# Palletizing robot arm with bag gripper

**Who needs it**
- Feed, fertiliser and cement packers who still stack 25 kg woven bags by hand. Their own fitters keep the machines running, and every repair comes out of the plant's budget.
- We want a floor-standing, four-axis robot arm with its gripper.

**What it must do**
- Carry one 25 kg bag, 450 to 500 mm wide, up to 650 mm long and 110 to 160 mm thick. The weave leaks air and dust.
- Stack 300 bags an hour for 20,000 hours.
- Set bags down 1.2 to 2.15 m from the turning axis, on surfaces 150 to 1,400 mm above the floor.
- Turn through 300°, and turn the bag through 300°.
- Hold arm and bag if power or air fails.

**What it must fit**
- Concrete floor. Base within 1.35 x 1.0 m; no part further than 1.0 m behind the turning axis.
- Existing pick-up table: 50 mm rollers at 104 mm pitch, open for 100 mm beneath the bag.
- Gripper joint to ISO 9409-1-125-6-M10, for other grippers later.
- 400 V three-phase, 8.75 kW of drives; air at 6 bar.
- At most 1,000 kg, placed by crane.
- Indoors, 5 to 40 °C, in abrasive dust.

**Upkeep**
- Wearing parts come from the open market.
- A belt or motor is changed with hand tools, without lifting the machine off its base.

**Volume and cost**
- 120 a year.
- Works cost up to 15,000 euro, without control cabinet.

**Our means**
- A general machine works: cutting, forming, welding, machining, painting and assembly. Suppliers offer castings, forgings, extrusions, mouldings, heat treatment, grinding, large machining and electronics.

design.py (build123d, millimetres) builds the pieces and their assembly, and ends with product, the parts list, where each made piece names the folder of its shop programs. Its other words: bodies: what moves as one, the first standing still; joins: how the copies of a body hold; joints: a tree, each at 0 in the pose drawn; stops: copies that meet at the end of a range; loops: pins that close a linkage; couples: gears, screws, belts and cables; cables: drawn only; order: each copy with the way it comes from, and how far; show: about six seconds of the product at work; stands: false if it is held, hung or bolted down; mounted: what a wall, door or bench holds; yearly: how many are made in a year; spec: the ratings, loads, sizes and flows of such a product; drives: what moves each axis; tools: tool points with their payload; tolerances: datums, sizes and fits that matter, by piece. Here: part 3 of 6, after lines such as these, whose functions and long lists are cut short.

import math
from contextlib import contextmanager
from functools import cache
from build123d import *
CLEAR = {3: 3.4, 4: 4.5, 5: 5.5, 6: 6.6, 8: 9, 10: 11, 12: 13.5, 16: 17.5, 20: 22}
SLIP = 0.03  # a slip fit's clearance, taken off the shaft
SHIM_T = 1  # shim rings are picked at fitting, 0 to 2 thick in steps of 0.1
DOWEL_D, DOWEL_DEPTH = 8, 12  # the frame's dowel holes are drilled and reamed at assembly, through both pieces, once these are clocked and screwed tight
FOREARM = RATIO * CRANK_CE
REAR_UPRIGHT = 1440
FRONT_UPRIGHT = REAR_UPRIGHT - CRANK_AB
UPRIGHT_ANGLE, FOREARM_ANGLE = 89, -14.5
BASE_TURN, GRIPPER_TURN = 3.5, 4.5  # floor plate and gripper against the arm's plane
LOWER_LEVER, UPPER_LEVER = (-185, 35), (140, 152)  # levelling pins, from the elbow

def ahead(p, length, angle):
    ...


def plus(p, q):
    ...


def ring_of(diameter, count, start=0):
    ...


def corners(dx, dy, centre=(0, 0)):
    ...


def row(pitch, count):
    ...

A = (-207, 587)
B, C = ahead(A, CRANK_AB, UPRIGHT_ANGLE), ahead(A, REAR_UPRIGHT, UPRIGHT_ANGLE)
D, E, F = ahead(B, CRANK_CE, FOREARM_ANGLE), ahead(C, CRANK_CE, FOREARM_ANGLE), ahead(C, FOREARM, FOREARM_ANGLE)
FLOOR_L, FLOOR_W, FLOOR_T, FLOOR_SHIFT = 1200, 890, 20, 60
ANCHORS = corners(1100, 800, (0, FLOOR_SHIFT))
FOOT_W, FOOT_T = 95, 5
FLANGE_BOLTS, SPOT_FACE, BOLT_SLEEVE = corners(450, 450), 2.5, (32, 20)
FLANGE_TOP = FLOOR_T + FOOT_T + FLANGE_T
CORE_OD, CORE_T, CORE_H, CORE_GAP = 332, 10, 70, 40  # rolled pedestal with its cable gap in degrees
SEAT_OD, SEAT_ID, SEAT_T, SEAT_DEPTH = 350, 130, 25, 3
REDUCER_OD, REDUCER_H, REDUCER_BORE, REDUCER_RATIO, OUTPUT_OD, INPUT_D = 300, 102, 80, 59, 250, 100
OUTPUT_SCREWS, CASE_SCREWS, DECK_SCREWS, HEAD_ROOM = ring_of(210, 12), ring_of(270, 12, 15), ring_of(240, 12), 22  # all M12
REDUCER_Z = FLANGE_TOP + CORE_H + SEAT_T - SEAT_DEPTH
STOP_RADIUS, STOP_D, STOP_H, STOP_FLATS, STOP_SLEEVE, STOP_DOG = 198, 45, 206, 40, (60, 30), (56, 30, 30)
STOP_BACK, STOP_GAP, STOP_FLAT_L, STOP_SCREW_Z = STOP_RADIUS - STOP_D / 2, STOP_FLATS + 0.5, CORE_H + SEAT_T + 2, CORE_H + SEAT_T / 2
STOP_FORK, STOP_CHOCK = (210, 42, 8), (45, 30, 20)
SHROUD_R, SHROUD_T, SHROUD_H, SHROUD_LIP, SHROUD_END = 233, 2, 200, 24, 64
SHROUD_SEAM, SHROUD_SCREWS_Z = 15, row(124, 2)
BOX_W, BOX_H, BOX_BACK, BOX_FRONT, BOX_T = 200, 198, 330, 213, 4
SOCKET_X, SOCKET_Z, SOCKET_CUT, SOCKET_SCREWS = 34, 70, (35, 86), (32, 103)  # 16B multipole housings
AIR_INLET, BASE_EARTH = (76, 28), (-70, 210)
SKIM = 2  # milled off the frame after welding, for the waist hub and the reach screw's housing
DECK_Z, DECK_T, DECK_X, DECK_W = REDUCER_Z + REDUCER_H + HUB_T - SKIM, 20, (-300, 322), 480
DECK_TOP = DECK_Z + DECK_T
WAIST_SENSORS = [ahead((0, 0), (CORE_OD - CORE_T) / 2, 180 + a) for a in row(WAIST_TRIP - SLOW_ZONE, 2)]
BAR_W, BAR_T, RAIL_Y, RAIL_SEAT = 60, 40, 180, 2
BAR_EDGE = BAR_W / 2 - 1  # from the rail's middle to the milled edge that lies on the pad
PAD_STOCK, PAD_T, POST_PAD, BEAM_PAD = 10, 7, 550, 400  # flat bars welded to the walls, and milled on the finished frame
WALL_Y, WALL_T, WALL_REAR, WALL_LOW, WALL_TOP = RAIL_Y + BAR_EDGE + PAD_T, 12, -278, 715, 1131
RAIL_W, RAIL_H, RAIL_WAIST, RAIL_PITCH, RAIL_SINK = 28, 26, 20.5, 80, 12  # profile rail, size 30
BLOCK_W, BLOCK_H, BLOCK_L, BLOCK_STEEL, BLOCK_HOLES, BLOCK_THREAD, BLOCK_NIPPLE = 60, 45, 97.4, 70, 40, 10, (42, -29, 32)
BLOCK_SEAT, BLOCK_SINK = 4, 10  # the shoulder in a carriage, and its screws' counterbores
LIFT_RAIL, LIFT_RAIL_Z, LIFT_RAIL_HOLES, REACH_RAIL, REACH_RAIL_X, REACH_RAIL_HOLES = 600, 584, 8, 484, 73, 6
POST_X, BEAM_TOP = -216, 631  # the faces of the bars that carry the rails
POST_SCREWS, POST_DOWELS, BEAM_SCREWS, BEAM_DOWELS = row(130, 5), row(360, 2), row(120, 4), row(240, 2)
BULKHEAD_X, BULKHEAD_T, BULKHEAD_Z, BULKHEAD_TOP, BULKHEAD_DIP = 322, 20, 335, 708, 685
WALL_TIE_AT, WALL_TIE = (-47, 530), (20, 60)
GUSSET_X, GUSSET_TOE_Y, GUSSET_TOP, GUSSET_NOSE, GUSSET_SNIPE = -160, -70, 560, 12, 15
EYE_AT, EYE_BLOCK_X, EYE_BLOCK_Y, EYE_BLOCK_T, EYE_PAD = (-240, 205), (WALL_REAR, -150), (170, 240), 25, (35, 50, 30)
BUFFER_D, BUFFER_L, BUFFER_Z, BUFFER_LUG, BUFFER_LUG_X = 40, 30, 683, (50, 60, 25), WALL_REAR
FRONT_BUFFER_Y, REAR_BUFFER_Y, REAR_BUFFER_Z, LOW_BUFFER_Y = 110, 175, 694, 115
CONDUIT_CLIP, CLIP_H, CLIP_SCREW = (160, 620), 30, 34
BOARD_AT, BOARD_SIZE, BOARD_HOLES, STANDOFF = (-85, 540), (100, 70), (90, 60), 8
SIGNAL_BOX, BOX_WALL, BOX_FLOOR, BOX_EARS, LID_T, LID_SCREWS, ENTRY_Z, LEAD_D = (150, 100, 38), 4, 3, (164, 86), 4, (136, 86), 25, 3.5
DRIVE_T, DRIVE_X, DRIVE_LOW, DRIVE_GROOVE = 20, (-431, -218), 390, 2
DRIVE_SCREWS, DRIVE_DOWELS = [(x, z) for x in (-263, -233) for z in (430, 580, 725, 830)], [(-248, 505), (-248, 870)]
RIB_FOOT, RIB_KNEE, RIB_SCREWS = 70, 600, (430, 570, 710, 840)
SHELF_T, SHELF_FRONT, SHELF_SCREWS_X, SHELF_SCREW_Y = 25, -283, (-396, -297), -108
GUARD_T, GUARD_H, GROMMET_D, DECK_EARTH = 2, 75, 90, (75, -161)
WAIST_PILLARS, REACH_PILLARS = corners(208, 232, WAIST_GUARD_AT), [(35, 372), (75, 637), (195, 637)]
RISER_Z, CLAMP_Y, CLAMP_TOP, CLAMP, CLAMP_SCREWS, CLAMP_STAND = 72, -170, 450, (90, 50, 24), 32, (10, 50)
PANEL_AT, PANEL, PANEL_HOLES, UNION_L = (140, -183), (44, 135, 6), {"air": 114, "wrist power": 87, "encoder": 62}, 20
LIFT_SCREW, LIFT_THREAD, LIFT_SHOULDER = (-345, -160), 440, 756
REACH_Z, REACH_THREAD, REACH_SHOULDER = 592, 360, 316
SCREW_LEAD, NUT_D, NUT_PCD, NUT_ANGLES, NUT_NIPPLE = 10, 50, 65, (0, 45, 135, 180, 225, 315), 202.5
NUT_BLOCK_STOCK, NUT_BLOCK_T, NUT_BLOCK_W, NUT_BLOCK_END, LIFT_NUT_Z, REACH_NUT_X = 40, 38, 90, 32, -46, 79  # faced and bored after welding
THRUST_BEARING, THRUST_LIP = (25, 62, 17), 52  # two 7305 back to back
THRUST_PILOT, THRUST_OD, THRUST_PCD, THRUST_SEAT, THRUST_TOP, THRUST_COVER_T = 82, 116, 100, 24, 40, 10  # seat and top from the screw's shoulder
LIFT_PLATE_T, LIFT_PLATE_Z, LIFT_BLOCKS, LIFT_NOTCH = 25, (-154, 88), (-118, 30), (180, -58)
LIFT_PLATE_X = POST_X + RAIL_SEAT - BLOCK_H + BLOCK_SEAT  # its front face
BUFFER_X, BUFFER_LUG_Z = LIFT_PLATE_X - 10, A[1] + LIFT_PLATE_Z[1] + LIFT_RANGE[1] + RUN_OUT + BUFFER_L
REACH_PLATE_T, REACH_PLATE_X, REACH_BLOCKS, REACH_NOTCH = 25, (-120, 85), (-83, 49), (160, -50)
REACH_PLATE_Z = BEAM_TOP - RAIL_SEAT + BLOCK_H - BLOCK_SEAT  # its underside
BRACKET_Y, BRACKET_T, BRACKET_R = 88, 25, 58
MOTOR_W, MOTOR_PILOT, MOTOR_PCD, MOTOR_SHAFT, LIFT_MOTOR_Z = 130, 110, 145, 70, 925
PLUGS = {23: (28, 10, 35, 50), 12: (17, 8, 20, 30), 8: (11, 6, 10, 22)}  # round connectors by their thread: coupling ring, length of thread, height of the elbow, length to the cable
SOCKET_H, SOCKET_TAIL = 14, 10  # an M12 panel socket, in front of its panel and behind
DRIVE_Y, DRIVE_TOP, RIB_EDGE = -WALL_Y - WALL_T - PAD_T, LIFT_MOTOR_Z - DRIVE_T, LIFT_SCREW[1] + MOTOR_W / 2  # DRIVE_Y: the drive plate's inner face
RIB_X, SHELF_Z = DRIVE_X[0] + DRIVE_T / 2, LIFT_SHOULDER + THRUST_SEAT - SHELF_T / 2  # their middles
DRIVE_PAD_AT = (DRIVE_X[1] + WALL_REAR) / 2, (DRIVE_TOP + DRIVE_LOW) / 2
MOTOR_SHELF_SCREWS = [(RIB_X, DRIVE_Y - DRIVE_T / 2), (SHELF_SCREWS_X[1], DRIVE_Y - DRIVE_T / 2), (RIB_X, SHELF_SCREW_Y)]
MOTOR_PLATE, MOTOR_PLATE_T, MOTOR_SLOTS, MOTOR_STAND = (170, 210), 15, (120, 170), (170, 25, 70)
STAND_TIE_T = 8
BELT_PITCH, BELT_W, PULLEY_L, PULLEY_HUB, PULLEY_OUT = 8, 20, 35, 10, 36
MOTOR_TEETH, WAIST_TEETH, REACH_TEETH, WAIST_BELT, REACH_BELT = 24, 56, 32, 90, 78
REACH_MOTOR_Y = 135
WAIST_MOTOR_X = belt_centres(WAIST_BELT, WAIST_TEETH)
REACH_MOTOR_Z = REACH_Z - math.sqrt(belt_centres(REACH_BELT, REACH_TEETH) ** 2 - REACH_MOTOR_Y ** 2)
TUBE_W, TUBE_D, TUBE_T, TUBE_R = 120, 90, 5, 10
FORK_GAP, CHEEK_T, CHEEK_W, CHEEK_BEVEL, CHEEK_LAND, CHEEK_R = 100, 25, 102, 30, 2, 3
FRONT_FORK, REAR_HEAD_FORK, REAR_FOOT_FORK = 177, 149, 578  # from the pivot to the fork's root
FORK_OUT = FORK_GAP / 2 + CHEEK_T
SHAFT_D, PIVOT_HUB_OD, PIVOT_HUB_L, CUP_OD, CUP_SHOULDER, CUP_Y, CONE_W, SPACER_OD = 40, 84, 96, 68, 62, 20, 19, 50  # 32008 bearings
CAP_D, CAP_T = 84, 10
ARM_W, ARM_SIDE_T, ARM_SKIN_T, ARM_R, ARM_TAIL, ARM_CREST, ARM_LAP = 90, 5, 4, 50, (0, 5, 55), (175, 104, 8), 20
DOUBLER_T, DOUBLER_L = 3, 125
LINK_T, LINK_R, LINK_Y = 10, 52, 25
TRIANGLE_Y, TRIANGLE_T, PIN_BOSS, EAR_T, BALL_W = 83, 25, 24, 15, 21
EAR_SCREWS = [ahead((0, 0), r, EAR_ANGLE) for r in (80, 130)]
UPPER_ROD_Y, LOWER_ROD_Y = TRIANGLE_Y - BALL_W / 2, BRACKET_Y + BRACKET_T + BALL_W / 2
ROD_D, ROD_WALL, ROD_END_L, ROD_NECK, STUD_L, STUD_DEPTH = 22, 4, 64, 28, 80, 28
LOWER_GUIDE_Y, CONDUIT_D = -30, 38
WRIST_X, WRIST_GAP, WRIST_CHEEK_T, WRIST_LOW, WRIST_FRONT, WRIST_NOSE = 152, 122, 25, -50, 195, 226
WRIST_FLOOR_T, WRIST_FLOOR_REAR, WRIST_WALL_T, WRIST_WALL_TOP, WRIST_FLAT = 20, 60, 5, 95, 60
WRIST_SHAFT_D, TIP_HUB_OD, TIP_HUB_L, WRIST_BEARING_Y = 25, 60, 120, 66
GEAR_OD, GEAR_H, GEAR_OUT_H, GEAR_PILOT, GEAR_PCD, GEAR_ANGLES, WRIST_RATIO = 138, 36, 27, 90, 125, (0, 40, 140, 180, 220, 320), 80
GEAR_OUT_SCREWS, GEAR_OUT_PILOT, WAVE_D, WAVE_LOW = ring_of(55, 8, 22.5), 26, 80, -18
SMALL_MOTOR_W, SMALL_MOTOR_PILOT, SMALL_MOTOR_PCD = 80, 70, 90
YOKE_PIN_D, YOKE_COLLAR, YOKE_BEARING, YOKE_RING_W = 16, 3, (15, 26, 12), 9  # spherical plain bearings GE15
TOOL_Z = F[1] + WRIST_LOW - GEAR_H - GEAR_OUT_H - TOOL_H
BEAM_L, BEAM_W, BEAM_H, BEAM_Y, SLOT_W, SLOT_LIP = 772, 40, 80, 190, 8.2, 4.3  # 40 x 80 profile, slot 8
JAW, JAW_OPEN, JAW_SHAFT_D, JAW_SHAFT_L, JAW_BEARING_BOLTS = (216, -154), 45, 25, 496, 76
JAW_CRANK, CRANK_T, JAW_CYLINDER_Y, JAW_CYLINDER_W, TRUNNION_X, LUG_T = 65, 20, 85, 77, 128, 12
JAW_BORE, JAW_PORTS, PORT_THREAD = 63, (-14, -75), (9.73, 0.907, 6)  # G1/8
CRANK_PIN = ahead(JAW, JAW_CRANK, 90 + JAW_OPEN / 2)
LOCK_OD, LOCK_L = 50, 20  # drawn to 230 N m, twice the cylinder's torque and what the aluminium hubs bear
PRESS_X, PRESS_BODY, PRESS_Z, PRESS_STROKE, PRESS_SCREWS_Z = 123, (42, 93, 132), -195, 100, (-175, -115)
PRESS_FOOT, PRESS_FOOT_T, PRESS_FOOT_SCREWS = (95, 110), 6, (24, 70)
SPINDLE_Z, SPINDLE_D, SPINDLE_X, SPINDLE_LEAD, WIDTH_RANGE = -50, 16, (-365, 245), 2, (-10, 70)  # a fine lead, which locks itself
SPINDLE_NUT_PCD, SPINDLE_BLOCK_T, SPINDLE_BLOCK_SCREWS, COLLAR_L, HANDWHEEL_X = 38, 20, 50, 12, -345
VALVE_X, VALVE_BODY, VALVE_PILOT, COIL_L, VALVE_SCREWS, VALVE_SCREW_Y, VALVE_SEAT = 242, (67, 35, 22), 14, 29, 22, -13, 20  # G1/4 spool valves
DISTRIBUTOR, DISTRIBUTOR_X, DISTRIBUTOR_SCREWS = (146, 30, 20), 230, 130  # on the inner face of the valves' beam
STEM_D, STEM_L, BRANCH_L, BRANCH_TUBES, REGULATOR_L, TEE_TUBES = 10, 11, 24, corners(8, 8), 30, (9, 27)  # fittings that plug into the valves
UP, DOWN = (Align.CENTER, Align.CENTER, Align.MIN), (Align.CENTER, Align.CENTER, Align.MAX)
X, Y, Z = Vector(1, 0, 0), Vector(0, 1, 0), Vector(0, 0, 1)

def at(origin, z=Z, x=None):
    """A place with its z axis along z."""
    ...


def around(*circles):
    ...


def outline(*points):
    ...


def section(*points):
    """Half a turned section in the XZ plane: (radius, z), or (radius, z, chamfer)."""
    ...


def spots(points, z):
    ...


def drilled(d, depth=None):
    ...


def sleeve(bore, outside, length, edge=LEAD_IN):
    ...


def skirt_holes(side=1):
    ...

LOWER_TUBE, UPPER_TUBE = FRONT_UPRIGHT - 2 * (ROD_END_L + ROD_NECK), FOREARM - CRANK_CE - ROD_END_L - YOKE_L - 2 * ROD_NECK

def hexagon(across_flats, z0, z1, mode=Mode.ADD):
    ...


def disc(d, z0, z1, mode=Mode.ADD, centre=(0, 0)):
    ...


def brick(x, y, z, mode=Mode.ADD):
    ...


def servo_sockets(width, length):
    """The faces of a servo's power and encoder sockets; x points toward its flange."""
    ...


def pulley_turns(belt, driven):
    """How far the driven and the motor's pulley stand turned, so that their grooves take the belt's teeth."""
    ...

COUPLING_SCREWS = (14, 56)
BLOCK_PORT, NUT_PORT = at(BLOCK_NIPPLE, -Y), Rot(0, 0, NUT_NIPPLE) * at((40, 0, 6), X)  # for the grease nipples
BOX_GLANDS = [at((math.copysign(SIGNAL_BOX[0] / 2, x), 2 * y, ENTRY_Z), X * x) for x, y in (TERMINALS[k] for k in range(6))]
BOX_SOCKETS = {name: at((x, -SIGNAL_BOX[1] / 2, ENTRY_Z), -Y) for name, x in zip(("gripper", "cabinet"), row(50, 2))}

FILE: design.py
def make_signal_box():
    """Its floor lies on z = 0. The board stands on four bosses, and the screws to the wall pass outside the seal."""
    w, l, h = SIGNAL_BOX
    with BuildPart() as box:
        with BuildSketch():
            RectangleRounded(BOX_EARS[0] + 12, l, 5)
        extrude(amount=BOX_FLOOR)
        with BuildSketch():
            RectangleRounded(w, l, 5)
            Rectangle(w - 2 * BOX_WALL, l - 2 * BOX_WALL, mode=Mode.SUBTRACT)
            with Locations(*corners(*LID_SCREWS)):
                Rectangle(10, 10)
        extrude(amount=h)
        with spots(corners(*BOARD_HOLES), STANDOFF):
            Cylinder(4, STANDOFF, align=DOWN)
            Hole(1.5, 6)
        with spots(corners(*LID_SCREWS), h):
            Hole(2, 12)
        with spots(corners(*BOX_EARS), 0):
            drilled(5)
        with Locations(*BOX_GLANDS):
            Hole(6, BOX_WALL)
        with Locations(*BOX_SOCKETS.values()):
            Hole(8, BOX_WALL)
    return box.part


def make_signal_box_lid():
    with BuildPart() as lid:  # with its gasket as one
        with BuildSketch():
            RectangleRounded(*SIGNAL_BOX[:2], 5)
        extrude(amount=LID_T)
        with spots(corners(*LID_SCREWS), 0):
            drilled(4)
    return lid.part


def make_ring_terminal():
    with BuildPart() as terminal:
        disc(12, 0, 1)
        brick((0, 10), (-3, 3), (0, 1))
        with Locations(at((8, 0, 3.2), X)):
            Cylinder(3, 10, align=UP)
        Hole(3.2)
    return terminal.part


def make_pillar(d, across_flats, height, stud, depth):
    with BuildPart() as pillar:
        hexagon(across_flats, 0, height)
        disc(d, -stud, 0)
        disc(d, height - depth, height, Mode.SUBTRACT)
    return pillar.part


def make_conduit_clip():
    """Its foot lies on z = 0, the conduit along x."""
    with BuildPart() as clip:
        brick((-10, 10), (-8, CLIP_SCREW + 9), (0, 7))
        brick((-10, 10), (-8, 8), (7, CLIP_H))
        with Locations(at((0, 0, CLIP_H), X)):
            Cylinder(CONDUIT_D / 2 + 3, 20)
            Cylinder(CONDUIT_D / 2 + 0.2, 20, mode=Mode.SUBTRACT)
        with spots([(0, CLIP_SCREW)], 0):
            drilled(6)
    return clip.part


def make_multipole_socket():
    w, l = SOCKET_CUT[0] / 2, SOCKET_CUT[1] / 2
    with BuildPart() as socket:
        brick((-22.5, 22.5), (-57.5, 57.5), (0, 4))
        brick((-21.5, 21.5), (-46.5, 46.5), (4, 28))
        brick((-w, w), (-l + 2, l - 2), (16, 28), Mode.SUBTRACT)
        brick((1 - w, w - 1), (3 - l, l - 3), (-12, 22))
        with spots(corners(*SOCKET_SCREWS), 0):
            drilled(4)
    return socket.part


def make_air_inlet():
    with BuildPart() as fitting:
        disc(16, -BOX_T - 8, 16)
        hexagon(19, 0, 6)
        Hole(5)
    return fitting.part


def make_rod_end(d, eye, head, ball, length, neck, thread):
    """The eye about z, the shank toward +x."""
    with BuildPart() as body:
        Cylinder(head / 2, eye)
        with Locations(at((0, 0, 0), X)):
            with Locations((0, 0, head / 2 - 4)):
                Cone(eye / 2 - 0.5, neck / 2 - 1, 0.3 * length, align=UP)
            disc(neck - 2, head / 2 - 4 + 0.3 * length, length - 7)
            disc(neck + 3, length - 7, length)
            disc(d, length - thread, length, Mode.SUBTRACT)
        Sphere(ball / 2 + 0.03, mode=Mode.SUBTRACT)
    return body.part


def make_rod_end_ball(d, width, ball):
    with BuildPart() as part:
        Sphere(ball / 2)
        Cylinder(ball, width, mode=Mode.INTERSECT)
        Hole(d / 2)
    return part.part


def make_plain_bearing_outer():
    with BuildPart() as ring:
        Cylinder(YOKE_BEARING[1] / 2, YOKE_RING_W)
        chamfer(ring.edges().filter_by(GeomType.CIRCLE), 0.3)
        Sphere(11.03, mode=Mode.SUBTRACT)
    return ring.part


def make_tie(*circles):
    """A cable tie drawn tight round circles (x, y, r)."""
    with BuildPart() as tie:
        with BuildSketch():
            add(around(*[(x, y, r + 1.2) for x, y, r in circles]))
            add(around(*circles), mode=Mode.SUBTRACT)
        extrude(amount=2.5, both=True)
    return tie.part


def make_wrist_gear_case():
    """Its seat on z = 0, the output below."""
    r, pilot = GEAR_OD / 2, (GEAR_PILOT - SLIP) / 2
    with BuildPart() as case:
        revolve(section((WAVE_D / 2 + 2, 4), (WAVE_D / 2 + 2, -24), (50.1, -24), (50.1, -GEAR_H), (54.1, -GEAR_H - 4), (50.1, -GEAR_H - 8), (50.1, -GEAR_H - 16), (56, -GEAR_H - 16, 1), (56, -GEAR_H), (r, -GEAR_H, 1), (r, 0, 1), (pilot, 0), (pilot, 4, 0.5)), Axis.Z)
        with spots([ahead((0, 0), GEAR_PCD / 2, a) for a in GEAR_ANGLES], -GEAR_H):
            drilled(6)
    return case.part


def make_wrist_gear_output():
    """Flexspline and the inner ring of the crossed roller bearing; its middle is open, for the wave generator's screw."""
    low, pilot, cup = -GEAR_H - GEAR_OUT_H, GEAR_OUT_PILOT / 2, WAVE_D / 2 + 0.1
    with BuildPart() as output:
        revolve(section((7, low + 5), (pilot, low + 5), (pilot, low, 0.5), (50, low, 1), (50, -GEAR_H - 8), (54, -GEAR_H - 4), (50, -GEAR_H), (50, -24.2), (cup + 1.7, -24.2), (cup + 1.7, 0), (cup, 0), (cup, -30), (7, -30)), Axis.Z)
        with spots(GEAR_OUT_SCREWS, low):
            Hole(5, 16)
    return output.part


def make_wave_generator():
    """Keyed to the motor's shaft, and drawn against its end by a screw."""
    with BuildPart() as cam:
        disc(WAVE_D, WAVE_LOW, -2)
        disc(32, -2, 12)
        disc(19, WAVE_LOW + 3, 12, Mode.SUBTRACT)
        brick((0, 11.7), (-3, 3), (WAVE_LOW + 3, 12), Mode.SUBTRACT)
        drilled(6)
    return cam.part


def make_slot_nut(d):
    with BuildPart() as nut:
        extrude(Plane.YZ * outline((-7, 0), (-7, -3), (-4, -7), (4, -7), (7, -3), (7, 0)), 10, both=True)
        Hole(d / 2)
    return nut.part


def make_beam_cap():
    with BuildPart() as cap:
        with BuildSketch():
            RectangleRounded(BEAM_W, BEAM_H, 3)
        extrude(amount=4)
        for y in row(BEAM_W, 2):
            disc(7 * math.cos(math.pi / 8) + 0.04, -10, 0, centre=(0, y))
    return cap.part


def make_flange_bearing_housing():
    with BuildPart() as housing:
        extrude(around((0, -1, 28), (JAW_BEARING_BOLTS / 2, 0, 8), (0, 1, 28), (-JAW_BEARING_BOLTS / 2, 0, 8)), 8, dir=Z)
        disc(54, 8, 17)
        revolve(section((0, 0), (17.1, 0), (17.1, 5), (20.1, 8.5), (17.1, 12), (17.1, 17), (0, 17)), Axis.Z, mode=Mode.SUBTRACT)
        with spots([(x, 0) for x in row(JAW_BEARING_BOLTS, 2)], 0):
            drilled(6)
    return housing.part


def make_flange_bearing_insert():
    with BuildPart() as insert:
        revolve(section((JAW_SHAFT_D / 2, 1, 0.5), (17, 1), (17, 5), (20, 8.5), (17, 12), (17, 25, 0.5), (JAW_SHAFT_D / 2, 25, 0.5)), Axis.Z)
        with Locations(at((0, 0, 21), X)):
            Cylinder(2.5, 18, align=UP, mode=Mode.SUBTRACT)
    return insert.part


def make_locking_bush():
    with BuildPart() as bush:
        add(sleeve(JAW_SHAFT_D, LOCK_OD, LOCK_L))
        with spots(ring_of(37.5, 8), LOCK_L):
            Cylinder(5, 6, align=UP)
            with Locations((0, 0, 6)):
                Hole(2.5, 3)
    return bush.part


JAW_PORT_PLACES = [at((-JAW_CYLINDER_W / 2, 0, z), -X, (0, 1, -1)) for z in JAW_PORTS]


def make_jaw_cylinder():
    """Trunnions along y at the origin, the rod toward +z, the ports toward -x."""
    w = JAW_CYLINDER_W / 2
    with BuildPart() as body:
        extrude(Plane.XY.offset(-90) * outline((-w, -w, 6), (w, -w, 6), (w, w, 6), (-w, w, 6)), 100, dir=Z)
        with Locations(at((0, 0, 0), Y)):
            Cylinder(6 - SLIP / 2, JAW_CYLINDER_W + 1 + 2 * LUG_T)
        disc(JAW_BORE + 0.1, -75, -10, Mode.SUBTRACT)
        disc(16.1, -10, 10, Mode.SUBTRACT)
        with Locations(*JAW_PORT_PLACES):
            Hole(PORT_THREAD[0] / 2, PORT_THREAD[2] + 0.5)
    return body.part


CHECK_PORTS = [(6, 14), (4, 26)]  # tube and height of its air line and of its pilot line


def make_check_valve():
    """Throttles the air that leaves a jaw cylinder, and lets it out only while the other line has pressure."""
    with BuildPart() as valve:
        disc(PORT_THREAD[0], -PORT_THREAD[2], 0)
        hexagon(14, 0, 5)
        disc(16, 5, 32)
        disc(9, 32, 42)
        for d, z in CHECK_PORTS:
            with Locations(at((0, 0, z), X)):
                Cylinder(d / 2 + 2.5, 22, align=UP)
    return valve.part


def make_jaw_piston():
    shoulder = CRANK_PIN[0] - 43 - TRUNNION_X
    with BuildPart() as piston:
        revolve(section((0, -75), (JAW_BORE / 2, -75), (JAW_BORE / 2, -60), (8, -60), (8, shoulder), (5, shoulder), (5, shoulder + 16, 0.6), (0, shoulder + 16)), Axis.Z)
    return piston.part


def make_press_cylinder():
    """Its mounting face on y = 0, its underside on z = 0."""
    w, l, h = PRESS_BODY
    with BuildPart() as body:
        brick((-w / 2, w / 2), (0, l), (0, h))
        for y in (22, 36, 57, 71):  # slots for the reed switches
            for s in (-1, 1):
                brick((s * w / 2 - 2.5, s * w / 2 + 2.5), (y - 2, y + 2), (0, h), Mode.SUBTRACT)
        with Locations(*[at((s * w / 2, y, z), X * s) for s in (-1, 1) for y in (29, 64) for z in (20, 55)]):
            Hole(2.5, 6)  # spare mounting holes
        disc(25.1, 10, 10 + 14 + PRESS_STROKE, Mode.SUBTRACT, (0, l / 2))
        disc(12.1, 0, 10, Mode.SUBTRACT, (0, l / 2))
        for y in (l / 2 - 26, l / 2 + 26):
            disc(16.1, 0, h - 8, Mode.SUBTRACT, (0, y))
        with Locations(*[at((0, 0, z - PRESS_Z), -Y) for z in PRESS_SCREWS_Z]):
            Hole(3, 10)
        with spots(PRESS_PORTS, h):
            Hole(2.5, 6)
    return body.part


PRESS_PORTS = [(-9, 46), (9, 66)]


def make_press_slide():
    w, l, h = PRESS_BODY
    with BuildPart() as slide:
        brick((2 - w / 2, w / 2 - 2), (1, l - 1), (-11, -1))
        disc(12, -1, 10 + PRESS_STROKE, centre=(0, l / 2))
        disc(25, 10 + PRESS_STROKE, 24 + PRESS_STROKE, centre=(0, l / 2))
        for y in (l / 2 - 26, l / 2 + 26):
            disc(16, -1, h - 10, centre=(0, y))
        with spots(corners(*PRESS_FOOT_SCREWS, (0, l / 2)), -6):
            Hole(3, 5)
    return slide.part


def make_flow_valve():
    with BuildPart() as valve:
        disc(5, -4, 0)
        hexagon(9, 0, 6)
        disc(10, 6, 18)
        disc(13, 18, 34)
        disc(6, 24, 34, Mode.SUBTRACT)
    return valve.part


VALVE_INLET, VALVE_OUTLETS = at((0, -33.5, 0), -Y, Z), [at((x, 33.5, 0), Y, Z) for x in row(22.5, 2)]  # the mouths of its push-in fittings
COIL_AT = {s: Rot(0, 90 - 90 * s, 0) * at((VALVE_BODY[0] / 2 + VALVE_PILOT, 2, 0), X, Y) for s in (1, -1)}
COIL_LEAD = at((COIL_L / 2 + 26, 0, COIL_L / 2), X)
LEAD_PORTS, TRUNK_PORT = [Pos(x - 12.5, 0, DISTRIBUTOR[2] + 8) for x in row(15, 6)], Pos(45, 0, DISTRIBUTOR[2] + 10)

def make_air_valve(*coils):
    """The spool runs along x; coils: the ends that have one."""
    l, w, h = VALVE_BODY
    with BuildPart() as valve:
        Box(l, w, h)
        Box(l + 2 * VALVE_PILOT, w - 1, h - 1)
        with spots([(x, VALVE_SCREW_Y) for x in row(VALVE_SCREWS, 2)], h / 2):
            CounterBoreHole(CLEAR[4] / 2, 4, h - VALVE_SEAT)
        with Locations(VALVE_INLET, *VALVE_OUTLETS):
            Cylinder(7, 16, align=DOWN)
            Hole(STEM_D / 2, STEM_L + 1)
        with Locations(*[at((x, -w / 2, 0), -Y) for x in row(39, 2)]):
            Cone(6, 4, 12, align=UP)  # silencers
        with Locations(*[COIL_AT[s] for s in coils]):
            Cylinder(4.5, COIL_L, align=UP)
    return valve.part


def stem():
    """Plugs into a push-in fitting, whose collet grips it."""
    disc(STEM_D, -STEM_L, 0)


def make_regulator():
    """In line; the lockable knob is on +x."""
    with BuildPart() as regulator:
        stem()
        brick((-9, 9), (-9, 9), (0, REGULATOR_L))
        with Locations(at((9, 0, 10), X)):
            Cylinder(7, 16, align=UP)
        with Locations((0, 0, REGULATOR_L)):
            Hole(STEM_D / 2, STEM_L + 1)
    return regulator.part


def make_pressure_switch():
    """The hose comes in on +x, and the lead leaves beside it."""
    with BuildPart() as switch:
        stem()
        brick((-9, 9), (-8, 8), (0, TEE_TUBES[1] + 9))
        for d, z in zip((8, 14), TEE_TUBES):
            with Locations(at((0, 0, z), X)):
                Cylinder(d / 2, 20, align=UP)
    return switch.part


def make_supply_tee():
    with BuildPart() as tee:
        stem()
        disc(16, 0, TEE_TUBES[1] + 9)
        with Locations(*[at((0, 0, z), X) for z in TEE_TUBES]):
            Cylinder(7.5, 20, align=UP)
    return tee.part


def make_hose_branch():
    with BuildPart() as branch:
        stem()
        with BuildSketch():
            RectangleRounded(18, 18, 5)
        extrude(amount=BRANCH_L)
    return branch.part


def make_valve_coil():
    """With its nut, and its plug on +x."""
    half = COIL_L / 2
    with BuildPart() as coil:
        brick((-half, half), row(VALVE_BODY[2] - 1, 2), (0, COIL_L))
        brick((half, half + 26), row(VALVE_BODY[2] - 2, 2), (1, COIL_L - 1))
        disc(15, COIL_L, COIL_L + 4)
        disc(9, 0, COIL_L, Mode.SUBTRACT)
    return coil.part


def make_distributor():
    with BuildPart() as box:
        with BuildSketch():
            RectangleRounded(*DISTRIBUTOR[:2], 4)
        extrude(amount=DISTRIBUTOR[2])
        with Locations(*LEAD_PORTS):
            Cylinder(4, 10, align=DOWN)
        with Locations(TRUNK_PORT):
            Cylinder(6, 12, align=DOWN)
        with spots([(x, 0) for x in row(DISTRIBUTOR_SCREWS, 2)], 0):
            drilled(4)
    return box.part


def make_spindle():
    with BuildPart() as spindle:
        revolve(section((0, SPINDLE_X[0]), (6, SPINDLE_X[0], 0.5), (6, HANDWHEEL_X), (SPINDLE_D / 2, HANDWHEEL_X, 1), (SPINDLE_D / 2, SPINDLE_X[1], 1.5), (0, SPINDLE_X[1])), Axis.Z)
    return spindle.part


def make_spindle_nut():
    with BuildPart() as nut:
        disc(48, 0, 8)
        disc(26 - SLIP, -SPINDLE_BLOCK_T, 0)
        Hole(SPINDLE_D / 2)
        with spots(ring_of(SPINDLE_NUT_PCD, 2), 0):
            drilled(5)
    return nut.part


def make_handwheel():
    with BuildPart() as wheel:
        disc(24, 0, 20)
        with Locations((0, 0, 14)):
            Torus(34, 6)
            with PolarLocations(19, 3):
                Box(24, 9, 6)
        Hole(6)
        with Locations(at((0, 0, 6), Y)):
            Cylinder(2.5, 13, align=UP, mode=Mode.SUBTRACT)
    return wheel.part


def make_rod_stud():
    with BuildPart() as stud:
        revolve(section((0, -STUD_L), (8, -STUD_L, 0.6), (8, 0), (0, 0)), Axis.Z)
    return stud.part


def make_anchor_stud():
    with BuildPart() as stud:
        revolve(section((0, -62), (10, -62), (10, 0, 2.5), (0, 0)), Axis.Z)
    return stud.part


# ======== Where each copy sits, what it moves with, and the order in which it goes in
# Cap screws are grade 12.9. Every screw and set screw goes in with medium threadlocker.
places, bodies, joins, order, open_steps, part, leaves = {}, {"base": []}, [], [], [], {}, {}


def along(place, way=Z):
    return (place * Pos(way)).position - place.position


def point(place, p=(0, 0, 0)):
    return [round(v, 3) for v in (place * Pos(*p)).position]


def facing(p, y):
    """A plate parallel to the arm's plane, from y toward the viewer."""
    return at((p[0], y, p[1]), -Y, X)


def link(p, angle):
    return facing(p, 0) * Rot(0, 0, angle)


def across(p, side, y):
    """On a pivot's axis, y out from the middle on that side, looking outward."""
    return at((p[0], side * y, p[1]), Y * side, X)


FLIP = Rot(180, 0, 0)


def copy(name, place, body):
    places.setdefault(name, []).append(place)
    bodies.setdefault(body, []).append(f"{name}-{len(places[name])}")
    return bodies[body][-1]


def put(copies, way=None, travel=80, **more):
    step = {"put": copies, **({"from": [round(v, 6) for v in way], "travel": travel} if way else {}), **more}
    (open_steps[-1] if open_steps else order).append(step)
    return copies


def fit(name, place, body, way=None, travel=80, to=(), by="weld", **more):
    """Puts in one copy and joins it to others."""
    new = put([copy(name, place, body)], way, travel, **more)[0]
    joins.extend([new, other, by] for other in ([to] if isinstance(to, str) else to))
    return new


def fasten(name, spots_, body, travel=None, **more):
    """Screws, nuts and the like that all go in along their own axes, the same way."""
    size = name.rpartition("x")[2]
    return put([copy(name, p, body) for p in spots_], None if more.get("path") else along(spots_[0]), travel or (int(size) + 10 if size.isdigit() else 40), **more)


def on(place, points, z=0, turn=Location()):
    return [place * Pos(x, y, z) * turn for x, y in points]


@contextmanager
def group(name, way, travel=300, **more):
    open_steps.append([])
    yield
    order.append({"group": name, "steps": open_steps.pop()})
    put(["@" + name], way, travel, **more)


def bearing(name, place, way, outer_body, inner_body, housing=None, shaft_=None, travel=60):
    outer, inner = put([copy(f"{name} outer ring", place, outer_body), copy(f"{name} inner ring", place, inner_body)], way, travel)
    joins.extend([ring, other, "press"] for ring, other in ((outer, housing), (inner, shaft_)) if other)
    return outer, inner


def hub_bearings(p, hub, hub_body, shaft_body):
    """Two taper roller bearings back to back, each behind a seal that runs on its spacer. They only rock, and are packed with grease for life."""
    for s in (-1, 1):
        if s > 0:
            fit("Cone sleeve", across(p, s, -CUP_Y), shaft_body, Y)
            fit("Pivot shim", across(p, s, -SHIM_T / 2), shaft_body, Y)
            fit("Cone sleeve", across(p, s, CUP_Y) * FLIP, shaft_body, Y)
        bearing("Pivot bearing", across(p, s, CUP_Y), Y * s, hub_body, shaft_body, hub)
        fit("Cone spacer", across(p, s, CUP_Y + CONE_W), shaft_body, Y * s)
        fit("Pivot seal", across(p, s, PIVOT_HUB_L / 2 - 8), hub_body, Y * s, to=hub, by="press")


def capped(name, p, side, y, body):
    thick, screw = (8, "Countersunk screw M10x25") if name == "Small end washer" else (CAP_T, "Countersunk screw M12x35")
    fit(name, across(p, side, y), body, Y * side, 30)
    fasten(screw, [across(p, side, y + thick)], body)


def shim_fork(p, body):
    """Shim rings are picked to fill the welded fork's gap."""
    put([copy("Pivot shim", across(p, s, FORK_GAP / 2 - SHIM_T), body) for s in (-1, 1)], X, 90)


def pin_fork(p, body):
    """The caps clamp cheeks, shims, spacers, cones and half sleeves into one: 90 N m on their screws, 37 kN."""
    shim_fork(p, body)
    fit("Pivot shaft", across(p, -1, 0), body, -Y, 170)
    for s in (-1, 1):
        capped("Pivot cap", p, s, FORK_OUT, body)


def dowel(spots_, *through):
    for new in fasten("Frame dowel", spots_, "turret"):
        joins.extend([new, other, "press"] for other in through)


def rail_pad(place):
    return place * at((0, BAR_EDGE, -BAR_T / 2), -Y, X)


def rail_seat(name, place, screws, dowels, *frame):
    """A bar is clocked on its milled pad until its rail is parallel to the other, then screwed and dowelled."""
    edge = rail_pad(place) * FLIP
    bar = fit(name, place, "turret", -along(edge))
    fasten("Screw M10x35", on(edge, [(x, 0) for x in screws], PAD_T + WALL_T), "turret")
    dowel(on(edge, [(x, 0) for x in dowels], -DOWEL_DEPTH), bar, *frame)


def guide(name, place, holes, blocks, body):
    """A rail with its two blocks."""
    rail, *riders = put([copy(f"{name} rail", place, "turret"), *[copy(f"{name} block", place * Pos(x, 0, 0), body) for x in blocks]], along(place), 100)
    for x in row(RAIL_PITCH, holes):
        shift = min(x + 63 - min(blocks), x - 63 - max(blocks), key=abs)
        aside = {"aside": {rider: list(along(place, X) * shift) for rider in riders}} if any(abs(b - x) < 58 for b in blocks) else {}
        fasten("Screw M8x30", on(place, [(x, 0)], RAIL_H - RAIL_SINK), "turret", **aside)
    fasten("Grease nipple", [place * Pos(x, 0, 0) * BLOCK_PORT for x in blocks], body, 15)


def block_screws(place, blocks, thickness, body):
    """35 N m: a block holds 15 kN sideways by friction alone."""
    fasten("Screw M8x20", on(place, [p for s in (-1, 1) for y in blocks for p in corners(BLOCK_HOLES, BLOCK_HOLES, (s * RAIL_Y, y))], thickness - BLOCK_SINK), body)


def ball_screw(name, place, turn, nut_place, carriage):
    """Screw, nut and the fixed pair of bearings. The carriage is run up to the housing and back before nut and housing are tightened."""
    out, body = along(place), f"{name.lower()} screw"
    screw, nut = put([copy(f"{name} ball screw", place * Rot(0, 0, turn), body), copy(f"{name} ball nut", nut_place, carriage)], out, 700)
    fasten("Screw M8x25", on(nut_place, [ahead((0, 0), NUT_PCD / 2, a) for a in NUT_ANGLES], 12), carriage)
    fasten("Grease nipple", [nut_place * NUT_PORT], carriage, 15)
    fit("Bearing spacer", place, body, out, 110)
    fit("Thrust housing", place, "turret", out, 110)
    for k in (2, 1):
        bearing("Thrust bearing", place * Pos(0, 0, THRUST_TOP - k * THRUST_BEARING[2]), out, "turret", body, travel=110)
    fit("Thrust cover", place * Pos(0, 0, THRUST_TOP), "turret", out, 110)
    fasten("Screw M8x40", on(place, ring_of(THRUST_PCD, 4, 45), THRUST_TOP + THRUST_COVER_T), "turret")
    fit("Thrust spacer", place * Pos(0, 0, THRUST_TOP), body, out, 110)
    fit("Lock nut", place * Pos(0, 0, THRUST_TOP + THRUST_COVER_T), body, out, 110)
    return screw, nut


def servo(name, place, sockets, body, rotor_body, rotor_turn=0):
    small = name == "Wrist servo"
    pair = put([copy(f"{name} case", place * Rot(0, 0, sockets), body), copy(f"{name} rotor", place * Rot(0, 0, rotor_turn), rotor_body)], -along(place), 200)
    fasten("Screw M5x16" if small else "Screw M8x25", on(place, ring_of(SMALL_MOTOR_PCD if small else MOTOR_PCD, 4, 45), -7 if small else -12, FLIP), body)
    return pair


def plugged(name, d, socket, body, angled=False):
    """Screws a plug onto its socket; gives the place where the cable leaves it."""
    _, engaged, elbow, length = PLUGS[d]
    fasten(name, [socket], body, engaged + 2)
    return socket * (at((length, 0, elbow), X) if angled else Pos(0, 0, length))


def servo_plugs(name, width, length, body, turn=0):
    """On the servo that went in last."""
    names, d = (("Power plug", "Encoder plug"), 23) if width == MOTOR_W else (("Wrist power plug", "Wrist encoder plug"), 12)
    return [plugged(plug_, d, places[f"{name} case"][-1] * socket * Rot(0, 0, turn), body, True) for plug_, socket in zip(names, servo_sockets(width, length))]


def panel_plug(name, place):
    fasten(f"{name} socket", [place], "turret", 15)
    return plugged(f"{name} coupler", 12, place * Pos(0, 0, SOCKET_H), "turret")


def pulley(name, place, bore, body, way=1):
    wheel = fit(name, place, body, along(place) * way, 60)
    fasten("Set screw M6x10", [place * at((0, bore / 2 + 10, PULLEY_HUB / 2), Y)], body)
    return wheel


def belt_motor(axis, name, shaft_d, place, sockets, turn, way, travel):
    """A servo on its slotted plate, with the small pulley."""
    with group(f"{axis} motor", way, travel):
        fit("Motor plate", place * Pos(0, 0, MOTOR_PLATE_T) * FLIP, "turret")
        part[f"{axis} servo"] = servo(name, place, sockets, "turret", f"{axis} rotor", turn)
        part[f"{axis} motor pulley"] = pulley(f"{axis.title()} motor pulley", place * Rot(0, 0, turn) * Pos(0, 0, PULLEY_OUT), shaft_d, f"{axis} rotor")


def belt_guard(name, place, pillars, **more):
    fasten("Guard pillar", on(place, pillars), "turret", 20)
    guard = fit(name, place * Pos(0, 0, GUARD_H), "turret", along(place), 90, **more)
    fasten("Screw M6x12", on(place, pillars, GUARD_H + GUARD_T), "turret")
    return guard


# ---- Base and waist
BASE = Rot(0, 0, BASE_TURN)
BOX = BASE * at((0, BOX_BACK, FLANGE_TOP), -Y, X)
BELT_MIDDLE = (PULLEY_HUB + PULLEY_L) / 2
WAIST_MOTOR = at((WAIST_MOTOR_X, 0, DECK_TOP + MOTOR_STAND[2] + MOTOR_PLATE_T), -Z, X)
WAIST_BELT_AT = WAIST_MOTOR * Pos(-WAIST_MOTOR_X, 0, PULLEY_OUT + BELT_MIDDLE)
WAIST_TURNS = pulley_turns(WAIST_BELT, WAIST_TEETH)

fit("Floor plate", BASE, "base")
fasten("Anchor stud", on(BASE, ANCHORS, 62), "base", 80)  # set 170 deep in the concrete before the plate is lowered over them
fasten("Washer M20", on(BASE, ANCHORS, FLOOR_T), "base", 60)
fasten("Nut M20", on(BASE, ANCHORS, FLOOR_T + 3), "base", 60)
with group("pedestal", Z):
    flange = fit("Base flange", BASE * Pos(0, 0, FLOOR_T + FOOT_T), "base")
    for turn in (0, 180):
        fit("Foot strip", BASE * Rot(0, 0, turn) * Pos(0, 0, FLOOR_T), "base", -Z, to=flange)
    core = fit("Pedestal core", BASE * Pos(0, 0, FLANGE_TOP), "base", Z, to=flange)
    for y in row(STOP_GAP + STOP_CHOCK[1], 2):
        fit("Stop chock", BASE * Pos(STOP_RADIUS, y, FLANGE_TOP), "base", Z, to=flange)
    ring = fit("Bearing seat", BASE * Pos(0, 0, FLANGE_TOP + CORE_H), "base", Z, to=core)
    fit("Waist cam", BASE * Pos(0, 0, FLANGE_TOP + CORE_H + SEAT_T), "base", Z, to=ring)
    fit("Connector box", BOX, "base", along(BASE, Y), 150, to=flange)
    part["waist reducer"] = put([copy("Waist reducer output", BASE * Pos(0, 0, REDUCER_Z), "base"), copy("Waist reducer case", Pos(0, 0, REDUCER_Z), "turret"),
                                 copy("Waist reducer input", Pos(0, 0, REDUCER_Z) * Rot(0, 0, -WAIST_TURNS[0]), "waist input")], Z, 200)
    fasten("Screw M12x40", on(BASE, OUTPUT_SCREWS, FLANGE_TOP + CORE_H, FLIP), "base", 150)
    post = fit("Stop post", BASE * Pos(STOP_RADIUS, 0, FLANGE_TOP), "base", along(BASE, X))
    fasten("Screw M8x60", [BASE * at((STOP_RADIUS + STOP_D / 2, 0, FLANGE_TOP + STOP_SCREW_Z), X)], "base")
    fit("Stop sleeve", BASE * Pos(STOP_RADIUS, 0, FLANGE_TOP + STOP_H - STOP_SLEEVE[1]), "base", Z, to=post, by="press")
fasten("Washer M20", on(BASE, FLANGE_BOLTS, FLANGE_TOP - SPOT_FACE), "base")
fasten("Bolt sleeve", on(BASE, FLANGE_BOLTS, FLANGE_TOP - SPOT_FACE + 3), "base")
fasten("Hexagon bolt M20x65", on(BASE, FLANGE_BOLTS, FLANGE_TOP - SPOT_FACE + 3 + BOLT_SLEEVE[1]), "base")
for x in (-SOCKET_X, SOCKET_X):
    fit("Multipole socket", BOX * Pos(x, SOCKET_Z, 0) * FLIP, "base", -along(BOX))
    fasten("Screw M4x8", on(BOX, corners(*SOCKET_SCREWS, (x, SOCKET_Z)), -4, FLIP), "base")
EARTHS = {"base": BASE * Pos(*BASE_EARTH, FLANGE_TOP) * Rot(0, 0, 90), "turret": Pos(*DECK_EARTH, DECK_TOP) * Rot(0, 0, 180)}


def earth(body):
    fit("Earth terminal", EARTHS[body], body, Z, 30)
    fasten("Screw M6x12", [EARTHS[body] * Pos(0, 0, 1)], body)


earth("base")
fasten("Air inlet", on(BOX, [AIR_INLET], 0, FLIP), "base")
fit("Waist hub", Pos(0, 0, REDUCER_Z + REDUCER_H), "turret", Z, 150)
fasten("Screw M12x40", on(Location(), CASE_SCREWS, DECK_Z + SKIM), "turret")
for name, side, turn in (("Front shroud", 1, Location()), ("Rear shroud", -1, Rot(0, 180, 0))):
    with group(name.lower(), Z, 350):
        skirt = fit(name + " skirt", BASE * Pos(0, 0, FLANGE_TOP + SHROUD_T * (side < 0)) * turn, "base")
        fit(name, BASE * Pos(0, 0, FLANGE_TOP + SHROUD_T + SHROUD_H / 2) * turn, "base", Z, to=skirt)
    fasten("Screw M6x12", on(BASE, skirt_holes(side), FLANGE_TOP + SHROUD_T), "base")
seam = [BASE * at((0, -SHROUD_R - SHROUD_SEAM, FLANGE_TOP + SHROUD_T + SHROUD_H / 2 + z), X) for z in SHROUD_SCREWS_Z]
fasten("Screw M6x12", [p * Pos(0, 0, SHROUD_T) for p in seam], "base")
fasten("Nut M6", [p * FLIP * Pos(0, 0, SHROUD_T) for p in seam], "base", 15)

# ---- Turning frame
BULKHEAD = at((BULKHEAD_X, 0, 0), X, Y)
LIFT_POSTS = [at((POST_X, s * RAIL_Y, LIFT_RAIL_Z), -X, Z * s) for s in (-1, 1)]
REACH_BEAMS = [at((REACH_RAIL_X, s * RAIL_Y, BEAM_TOP), Z, X * s) for s in (-1, 1)]
LUG_Y = WALL_Y - BUFFER_LUG[1] / 2
PLUG_PANEL = at((*PANEL_AT, DECK_TOP), -X, -Y)
PANEL_SOCKETS = {kind: PLUG_PANEL * Pos(0, z, 0) for kind, z in PANEL_HOLES.items()}
FRONT_EYE = Pos(BULKHEAD_X + BULKHEAD_T - EYE_PAD[0] / 2, 0, BULKHEAD_DIP)
with group("frame", Z, 400):
    deck = fit("Deck", Pos(0, 0, DECK_Z), "turret")
    fit("Stop dog", Pos(-STOP_RADIUS, 0, DECK_Z), "turret", -Z, to=deck)
    fit("Clamp stand", Pos(-CLAMP[0] / 2, CLAMP_Y, CLAMP_TOP), "turret", Z, to=deck)
    fit("Plug panel", PLUG_PANEL, "turret", Z, to=deck)
    for s in (-1, 1):
        fit("Motor stand", Pos(WAIST_MOTOR_X, s * MOTOR_SLOTS[1] / 2, DECK_TOP), "turret", Z, to=deck)
    fit("Stand tie", Pos(WAIST_MOTOR_X + (MOTOR_STAND[0] - STAND_TIE_T) / 2, 0, DECK_TOP) * Rot(0, 0, 90), "turret", Z, to=deck)
    walls = [fit("Drive side wall", facing((0, 0), -WALL_Y), "turret", Z, to=deck), fit("Sensor side wall", facing((0, 0), WALL_Y + WALL_T), "turret", Z, to=deck)]
    for s, side_wall in zip((-1, 1), walls):
        fit("Eye block", Pos(0, s * EYE_AT[1], WALL_TOP), "turret", Z, to=side_wall)
        fit("Buffer lug", Pos(BUFFER_LUG_X, s * LUG_Y, BUFFER_LUG_Z), "turret", -Y * s, to=side_wall)
    fit("Wall tie", Pos(WALL_TIE_AT[0], 0, WALL_TIE_AT[1]), "turret", Z, 300, to=walls)
    post_pads = [fit("Post pad", rail_pad(p), "turret", -along(p, Y), to=side_wall) for p, side_wall in zip(LIFT_POSTS, walls)]
    beam_pads = [fit("Beam pad", rail_pad(p), "turret", -along(p, Y), to=side_wall) for p, side_wall in zip(REACH_BEAMS, walls)]
    drive_pad = fit("Drive pad", facing(DRIVE_PAD_AT, DRIVE_Y) * Rot(0, 0, 90), "turret", -Y, to=walls[0])
    fit("Wall gusset", at((GUSSET_X, 0, 0), X, Y), "turret", Y, to=[deck, walls[0]])
    fit("Eye pad", FRONT_EYE, "turret", Z, to=fit("Bulkhead", BULKHEAD, "turret", X, to=walls))
fasten("Screw M12x35", on(Location(), DECK_SCREWS, DECK_TOP), "turret", 150)
earth("turret")
for k, side_wall in enumerate(walls):
    rail_seat("Lift post", LIFT_POSTS[k], POST_SCREWS, POST_DOWELS, post_pads[k], side_wall)
    rail_seat("Reach beam", REACH_BEAMS[k], BEAM_SCREWS, BEAM_DOWELS, beam_pads[k], side_wall)
fasten("Buffer", on(BULKHEAD, [(s * FRONT_BUFFER_Y, BUFFER_Z) for s in (-1, 1)], 0, FLIP), "turret")
fasten("Buffer", [at((POST_X + BAR_T, s * REAR_BUFFER_Y, REAR_BUFFER_Z), X) for s in (-1, 1)], "turret")
fasten("Buffer", [Pos(BUFFER_X, s * LOW_BUFFER_Y, DECK_TOP) for s in (-1, 1)], "turret")
fasten("Waist switch", on(Location(), WAIST_SENSORS, DECK_TOP), "turret")
part["waist pulley"] = pulley("Waist pulley", WAIST_BELT_AT * Rot(0, 0, WAIST_TURNS[0]) * Pos(0, 0, -BELT_MIDDLE), INPUT_D, "waist input", -1)
belt_motor("waist", "Servo 3 kW", 24, WAIST_MOTOR, 90, WAIST_TURNS[1], Z, 500)
fasten("Washer M10", on(WAIST_MOTOR, corners(*MOTOR_SLOTS), 0, FLIP), "turret")
fasten("Hexagon bolt M10x35", on(WAIST_MOTOR, corners(*MOTOR_SLOTS), -2, FLIP), "turret")  # a spanner reaches them through the walls' windows, under the reach motor too
fit("Waist belt", WAIST_BELT_AT, "turret", in_place="wound")  # endless: laid over the pulleys before the motor plate is drawn back
waist_guard = belt_guard("Waist guard", Pos(0, 0, DECK_TOP), WAIST_PILLARS, path=[[0, 0, 135], [0, 10, 0], [-450, 0, 0]])  # in from the rear, between the posts and over the gusset
fit("Cable grommet", Pos(0, 0, DECK_TOP + GUARD_H + GUARD_T), "turret", Z, 20, to=waist_guard, by="snap")
CABLE_CLAMP = Pos(0, CLAMP_Y, CLAMP_TOP)
fit("Cable clamp", CABLE_CLAMP, "turret", X, 40)
fasten("Screw M6x20", [CABLE_CLAMP * at((-CLAMP[0] / 2 - CLAMP_STAND[0], y, -CLAMP[2] / 2), -X) for y in row(CLAMP_SCREWS, 2)], "turret")
fasten("Air union", [PANEL_SOCKETS["air"]], "turret", 25)
leaves["panel"] = [panel_plug("Wrist power", PANEL_SOCKETS["wrist power"]), panel_plug("Wrist encoder", PANEL_SOCKETS["encoder"])]
leaves["waist"] = servo_plugs("Servo 3 kW", MOTOR_W, 192, "turret")

# ---- Reach slide
REACH_CARRIAGE = at((D[0], 0, REACH_PLATE_Z), Z, -Y)
REACH_NUT = at((D[0] + REACH_NUT_X, 0, REACH_Z), X, Y)
REACH_MOTOR = at((BULKHEAD_X + BULKHEAD_T, REACH_MOTOR_Y, REACH_MOTOR_Z), X, Y)
REACH_SLANT = math.degrees(math.atan2(REACH_MOTOR_Z - REACH_Z, REACH_MOTOR_Y))
REACH_BELT_AT = at((BULKHEAD_X + BULKHEAD_T + PULLEY_OUT + BELT_MIDDLE, 0, REACH_Z), X, Y) * Rot(0, 0, REACH_SLANT)
REACH_TURNS = pulley_turns(REACH_BELT, REACH_TEETH)
for s, beam in zip((-1, 1), REACH_BEAMS):
    guide("Reach", beam * Pos(0, 0, -RAIL_SEAT), REACH_RAIL_HOLES, [s * (D[0] + x - REACH_RAIL_X) for x in REACH_BLOCKS], "reach carriage")
with group("reach carriage", Z, 600):
    plate = fit("Reach carriage", REACH_CARRIAGE, "reach carriage")
    fit("Reach nut block", REACH_NUT, "reach carriage", -Z, to=plate)
    brackets = [fit("Reach bracket", facing(D, -BRACKET_Y), "reach carriage", Z, to=plate), fit("Anchor bracket", facing(D, BRACKET_Y + BRACKET_T), "reach carriage", Z, to=plate)]
block_screws(REACH_CARRIAGE, REACH_BLOCKS, REACH_PLATE_T, "reach carriage")
part["reach screw"] = ball_screw("Reach", at((REACH_SHOULDER, 0, REACH_Z), X, Y), REACH_SLANT + REACH_TURNS[0], REACH_NUT, "reach carriage")
part["reach pulley"] = pulley("Reach pulley", REACH_BELT_AT * Rot(0, 0, REACH_TURNS[0]) * Pos(0, 0, -BELT_MIDDLE), 20, "reach screw")
belt_motor("reach", "Servo 2 kW", 22, REACH_MOTOR, 0, REACH_SLANT + REACH_TURNS[1], X, 260)
fasten("Screw M10x30", on(REACH_MOTOR, corners(*MOTOR_SLOTS), MOTOR_PLATE_T), "turret")
fit("Reach belt", REACH_BELT_AT, "turret", in_place="wound")  # endless, like the waist's
belt_guard("Reach guard", BULKHEAD * Pos(0, 0, BULKHEAD_T), REACH_PILLARS)
leaves["reach"] = servo_plugs("Servo 2 kW", MOTOR_W, 178, "turret", 180)


# ---- Lift slide, with the rear upright and the short link pinned on at the bench
def upright(place, length, body, tube_name, ends):
    tube = fit(tube_name, place, body)
    for end, (root, saddle_name, cheek_names) in zip((place, place * Pos(length, 0, 0) * Rot(0, 0, 180)), ends):
        closure = fit(saddle_name, end * Pos(root, 0, 0), body, -along(end, X), 150, to=tube)
        for name, side in zip(cheek_names, (end, end * FLIP)):
            fit(name, side * Pos(0, 0, FORK_GAP / 2), body, along(side), to=[tube, closure])
    return tube


LIFT_CARRIAGE = at((LIFT_PLATE_X, 0, A[1]), -X, -Y)
LIFT_NUT = at((*LIFT_SCREW, A[1] + LIFT_NUT_Z), Z, -Y)
LIFT_MOTOR = at((*LIFT_SCREW, LIFT_MOTOR_Z), -Z, X)
REAR, FRONT, ARM, SHORT = link(A, UPRIGHT_ANGLE), link(D, UPRIGHT_ANGLE), link(C, FOREARM_ANGLE), link(B, FOREARM_ANGLE)
for s, post in zip((-1, 1), LIFT_POSTS):
    guide("Lift", post * Pos(0, 0, -RAIL_SEAT), LIFT_RAIL_HOLES, [s * (A[1] + z - LIFT_RAIL_Z) for z in LIFT_BLOCKS], "lift carriage")
fasten("Buffer", [Pos(BUFFER_X, s * LUG_Y, BUFFER_LUG_Z) * FLIP for s in (-1, 1)], "turret", 20)
with group("lift linkage", -X, 700):
    upright(REAR, REAR_UPRIGHT, "rear upright", "Rear tube", [(REAR_FOOT_FORK, "Fork saddle", ["Foot cheek"] * 2), (REAR_HEAD_FORK, "Short saddle", ["Head cheek"] * 2)])
    with group("lift carriage", -Z):
        plate = fit("Lift carriage", LIFT_CARRIAGE, "lift carriage")
        fit("Lift nut block", LIFT_NUT, "lift carriage", -X, to=plate)
        lugs = [fit("Lift lug", facing(A, y), "lift carriage", X, to=plate) for y in (-20, 35)]
        hub = fit("Pivot hub", across(A, 1, 0), "lift carriage", Y, 120, to=lugs)
        hub_bearings(A, hub, "lift carriage", "rear upright")
    pin_fork(A, "rear upright")
    with group("short link", X):
        plate = fit("Short link plate", SHORT * Pos(0, 0, LINK_Y), "short link")
        hubs = [fit("Pivot hub", across(p, 1, 0), "short link", Y, 120, to=plate) for p in (B, D)]
        fit("Short link plate", SHORT * Pos(0, 0, -LINK_Y - LINK_T), "short link", Y, to=hubs)
        hub_bearings(B, hubs[0], "short link", "rear upright")
        hub_bearings(D, hubs[1], "short link", "front upright")
    pin_fork(B, "rear upright")
block_screws(LIFT_CARRIAGE, LIFT_BLOCKS, LIFT_PLATE_T, "lift carriage")
DRIVE = facing((0, 0), DRIVE_Y)
with group("lift drive frame", -Y, 200):
    plate = fit("Drive plate", DRIVE, "turret")
    fit("Drive rib", at((DRIVE_X[0], 0, 0), X, Y), "turret", Y)
    fasten("Screw M10x40", on(DRIVE, [(RIB_X, z) for z in RIB_SCREWS], DRIVE_T), "turret")
    fit("Thrust shelf", Pos(0, 0, SHELF_Z), "turret", Y, 150)
    fasten("Screw M10x40", on(DRIVE, [(x, SHELF_Z) for x in SHELF_SCREWS_X], DRIVE_T), "turret")
    fasten("Screw M10x40", [at((DRIVE_X[0], SHELF_SCREW_Y, SHELF_Z), -X)], "turret")
fasten("Screw M10x40", on(DRIVE, DRIVE_SCREWS, DRIVE_T), "turret")
dowel(on(DRIVE, DRIVE_DOWELS, -DOWEL_DEPTH), plate, drive_pad, walls[0])
part["lift screw"] = ball_screw("Lift", Pos(*LIFT_SCREW, LIFT_SHOULDER), -90, LIFT_NUT, "lift carriage")
COUPLING = Pos(*LIFT_SCREW, LIFT_SHOULDER + 66) * Rot(0, 0, -90)
fit("Coupling", COUPLING, "lift screw", Z, 150)
fit("Motor shelf", Pos(0, 0, DRIVE_TOP), "turret", Z)
fasten("Screw M10x40", on(Location(), MOTOR_SHELF_SCREWS, LIFT_MOTOR_Z), "turret")
part["lift servo"] = servo("Servo 3 kW", LIFT_MOTOR, 90, "turret", "lift screw", 90)
fasten("Set screw M6x10", [COUPLING * at((-d / 2 - 10, 0, z), -X) for d, z in zip((20, 24), COUPLING_SCREWS)], "lift screw", 40)
leaves["lift"] = servo_plugs("Servo 3 kW", MOTOR_W, 192, "turret")

# ---- Front upright and forearm
with group("front upright", along(FRONT, X), 600):
    tube = upright(FRONT, FRONT_UPRIGHT, "front upright", "Front tube", [(FRONT_FORK, "Fork saddle", ["Lower guide cheek", "Front cheek"]), (FRONT_FORK, "Fork saddle", ["Guide cheek", "Front cheek"])])
    fit("Guide pad", FRONT * Pos(0, LOWER_GUIDE_Y, TUBE_W / 2), "front upright", -Y, to=tube)
shim_fork(D, "front upright")
fit("Carriage shaft", across(D, -1, 0), "front upright", -Y, 350)
for s, bracket in zip((-1, 1), brackets):  # shim rings bring each spacer level with its bracket's shoulder, 0 to 0.1 proud, so the screws clamp only the inner rings
    fit("Pivot shim", across(D, s, FORK_OUT), "front upright", Y * s)
    fit("Bracket spacer", across(D, s, FORK_OUT + SHIM_T), "front upright", Y * s)
    bearing("Bearing 6208", across(D, s, BRACKET_Y + BRACKET_T - 18), Y * s, "reach carriage", "front upright", bracket)
    capped("End washer", D, s, BRACKET_Y + BRACKET_T, "front upright")
with group("forearm", Z, 400):
    side = fit("Forearm side", ARM * Pos(0, 0, -ARM_W / 2), "forearm")
    skins = [fit("Forearm back", ARM, "forearm", -Y, 120, to=side), fit("Forearm belly", ARM * at((FOREARM / 2, -ARM_R, 0), Y), "forearm", -Y, 120, to=side)]
    sides = [side, fit("Forearm side", ARM * Pos(0, 0, ARM_W / 2 - ARM_SIDE_T), "forearm", -Y, to=skins)]
    doublers = [fit("Forearm doubler", ARM * Pos(0, 0, z), "forearm", way, to=side) for z, way, side in zip((-ARM_W / 2 - DOUBLER_T, ARM_W / 2), (Y, -Y), sides)]
    hubs = [fit("Pivot hub", across(p, 1, 0), "forearm", Y, 120, to=plates) for p, plates in ((C, doublers), (E, sides))]
    fit("Tip hub", across(F, 1, -TIP_HUB_L / 2), "forearm", Y, 140, to=sides)
    hub_bearings(C, hubs[0], "forearm", "rear upright")
    hub_bearings(E, hubs[1], "forearm", "front upright")
pin_fork(C, "rear upright")
shim_fork(E, "front upright")
fit("Elbow shaft", across(E, 1, 0), "front upright", Y, 200)
capped("Pivot cap", E, -1, FORK_OUT, "front upright")

# ---- Levelling links and wrist
TRIANGLE = facing(E, TRIANGLE_Y + TRIANGLE_T)
ANCHOR, LOWER_PIN, UPPER_PIN = plus(D, LOWER_LEVER), plus(E, LOWER_LEVER), plus(E, UPPER_LEVER)
LOWER_ROD, UPPER_ROD = link(ANCHOR, UPRIGHT_ANGLE) * Pos(0, 0, -LOWER_ROD_Y), link(UPPER_PIN, FOREARM_ANGLE) * Pos(0, 0, -UPPER_ROD_Y)
WRIST = Pos(F[0], 0, F[1])

WRIST_AXIS = WRIST * Pos(WRIST_X, 0, WRIST_LOW)
WRIST_MOTOR = WRIST_AXIS * Pos(0, 0, WRIST_FLOOR_T) * FLIP
GRIPPER = Pos(F[0] + WRIST_X, 0, TOOL_Z) * Rot(0, 0, GRIPPER_TURN)


def rod(place, tube_name, length, body, pin_bodies):
    """A tube with a stud screwed into each end; a rod end goes on each stud that has a pin. Two nuts lock each stud."""
    start = ROD_END_L + ROD_NECK
    ends = [place * Pos(start, 0, 0) * Rot(0, 0, 180), place * Pos(start + length, 0, 0)]
    tube = fit(tube_name, place * at((start, 0, 0), X), body)
    for end in ends:
        fit("Rod stud", end * at((STUD_L - STUD_DEPTH, 0, 0), X), body, along(end, X))
        fit("Thin nut M16", end * at((0, 0, 0), X), body, along(end, X))
    for end, pin_body in zip(ends, pin_bodies):
        fit("Thin nut M16", end * at((ROD_NECK - 8, 0, 0), X), body, along(end, X))
        if pin_body:
            eye = end * Pos(start, 0, 0) * Rot(0, 0, 180)
            put([copy("Rod end", eye, body), copy("Rod end ball", eye, pin_body)], along(end, X))
    return tube


with group("levelling triangle", Y):
    triangle = fit("Levelling triangle", TRIANGLE, "triangle")
    bearing("Triangle bearing", TRIANGLE, Y, "triangle", "front upright", triangle)
    fasten("Ear spacer", on(TRIANGLE, [plus(UPPER_LEVER, p) for p in EAR_SCREWS], TRIANGLE_T), "triangle")
    fit("Triangle ear", TRIANGLE * Pos(*UPPER_LEVER, TRIANGLE_T + BALL_W), "triangle", -Y)
    fasten("Screw M8x60", on(TRIANGLE, [plus(UPPER_LEVER, p) for p in EAR_SCREWS], 0, FLIP), "triangle")
capped("End washer", E, 1, TRIANGLE_Y + TRIANGLE_T, "front upright")
fit("Rod spacer", across(LOWER_PIN, 1, TRIANGLE_Y + TRIANGLE_T), "triangle", Y)
with group("lower rod", Y, 12, path=[[0, 12, 0], [0, 0, 1400]]):
    rod(LOWER_ROD, "Lower rod tube", LOWER_TUBE, "lower rod", ["reach carriage", "triangle"])
fasten("Hexagon bolt M16x45", [across(ANCHOR, 1, LOWER_ROD_Y + BALL_W / 2)], "reach carriage")
fasten("Screw M16x50", [across(LOWER_PIN, 1, LOWER_ROD_Y + BALL_W / 2)], "triangle")
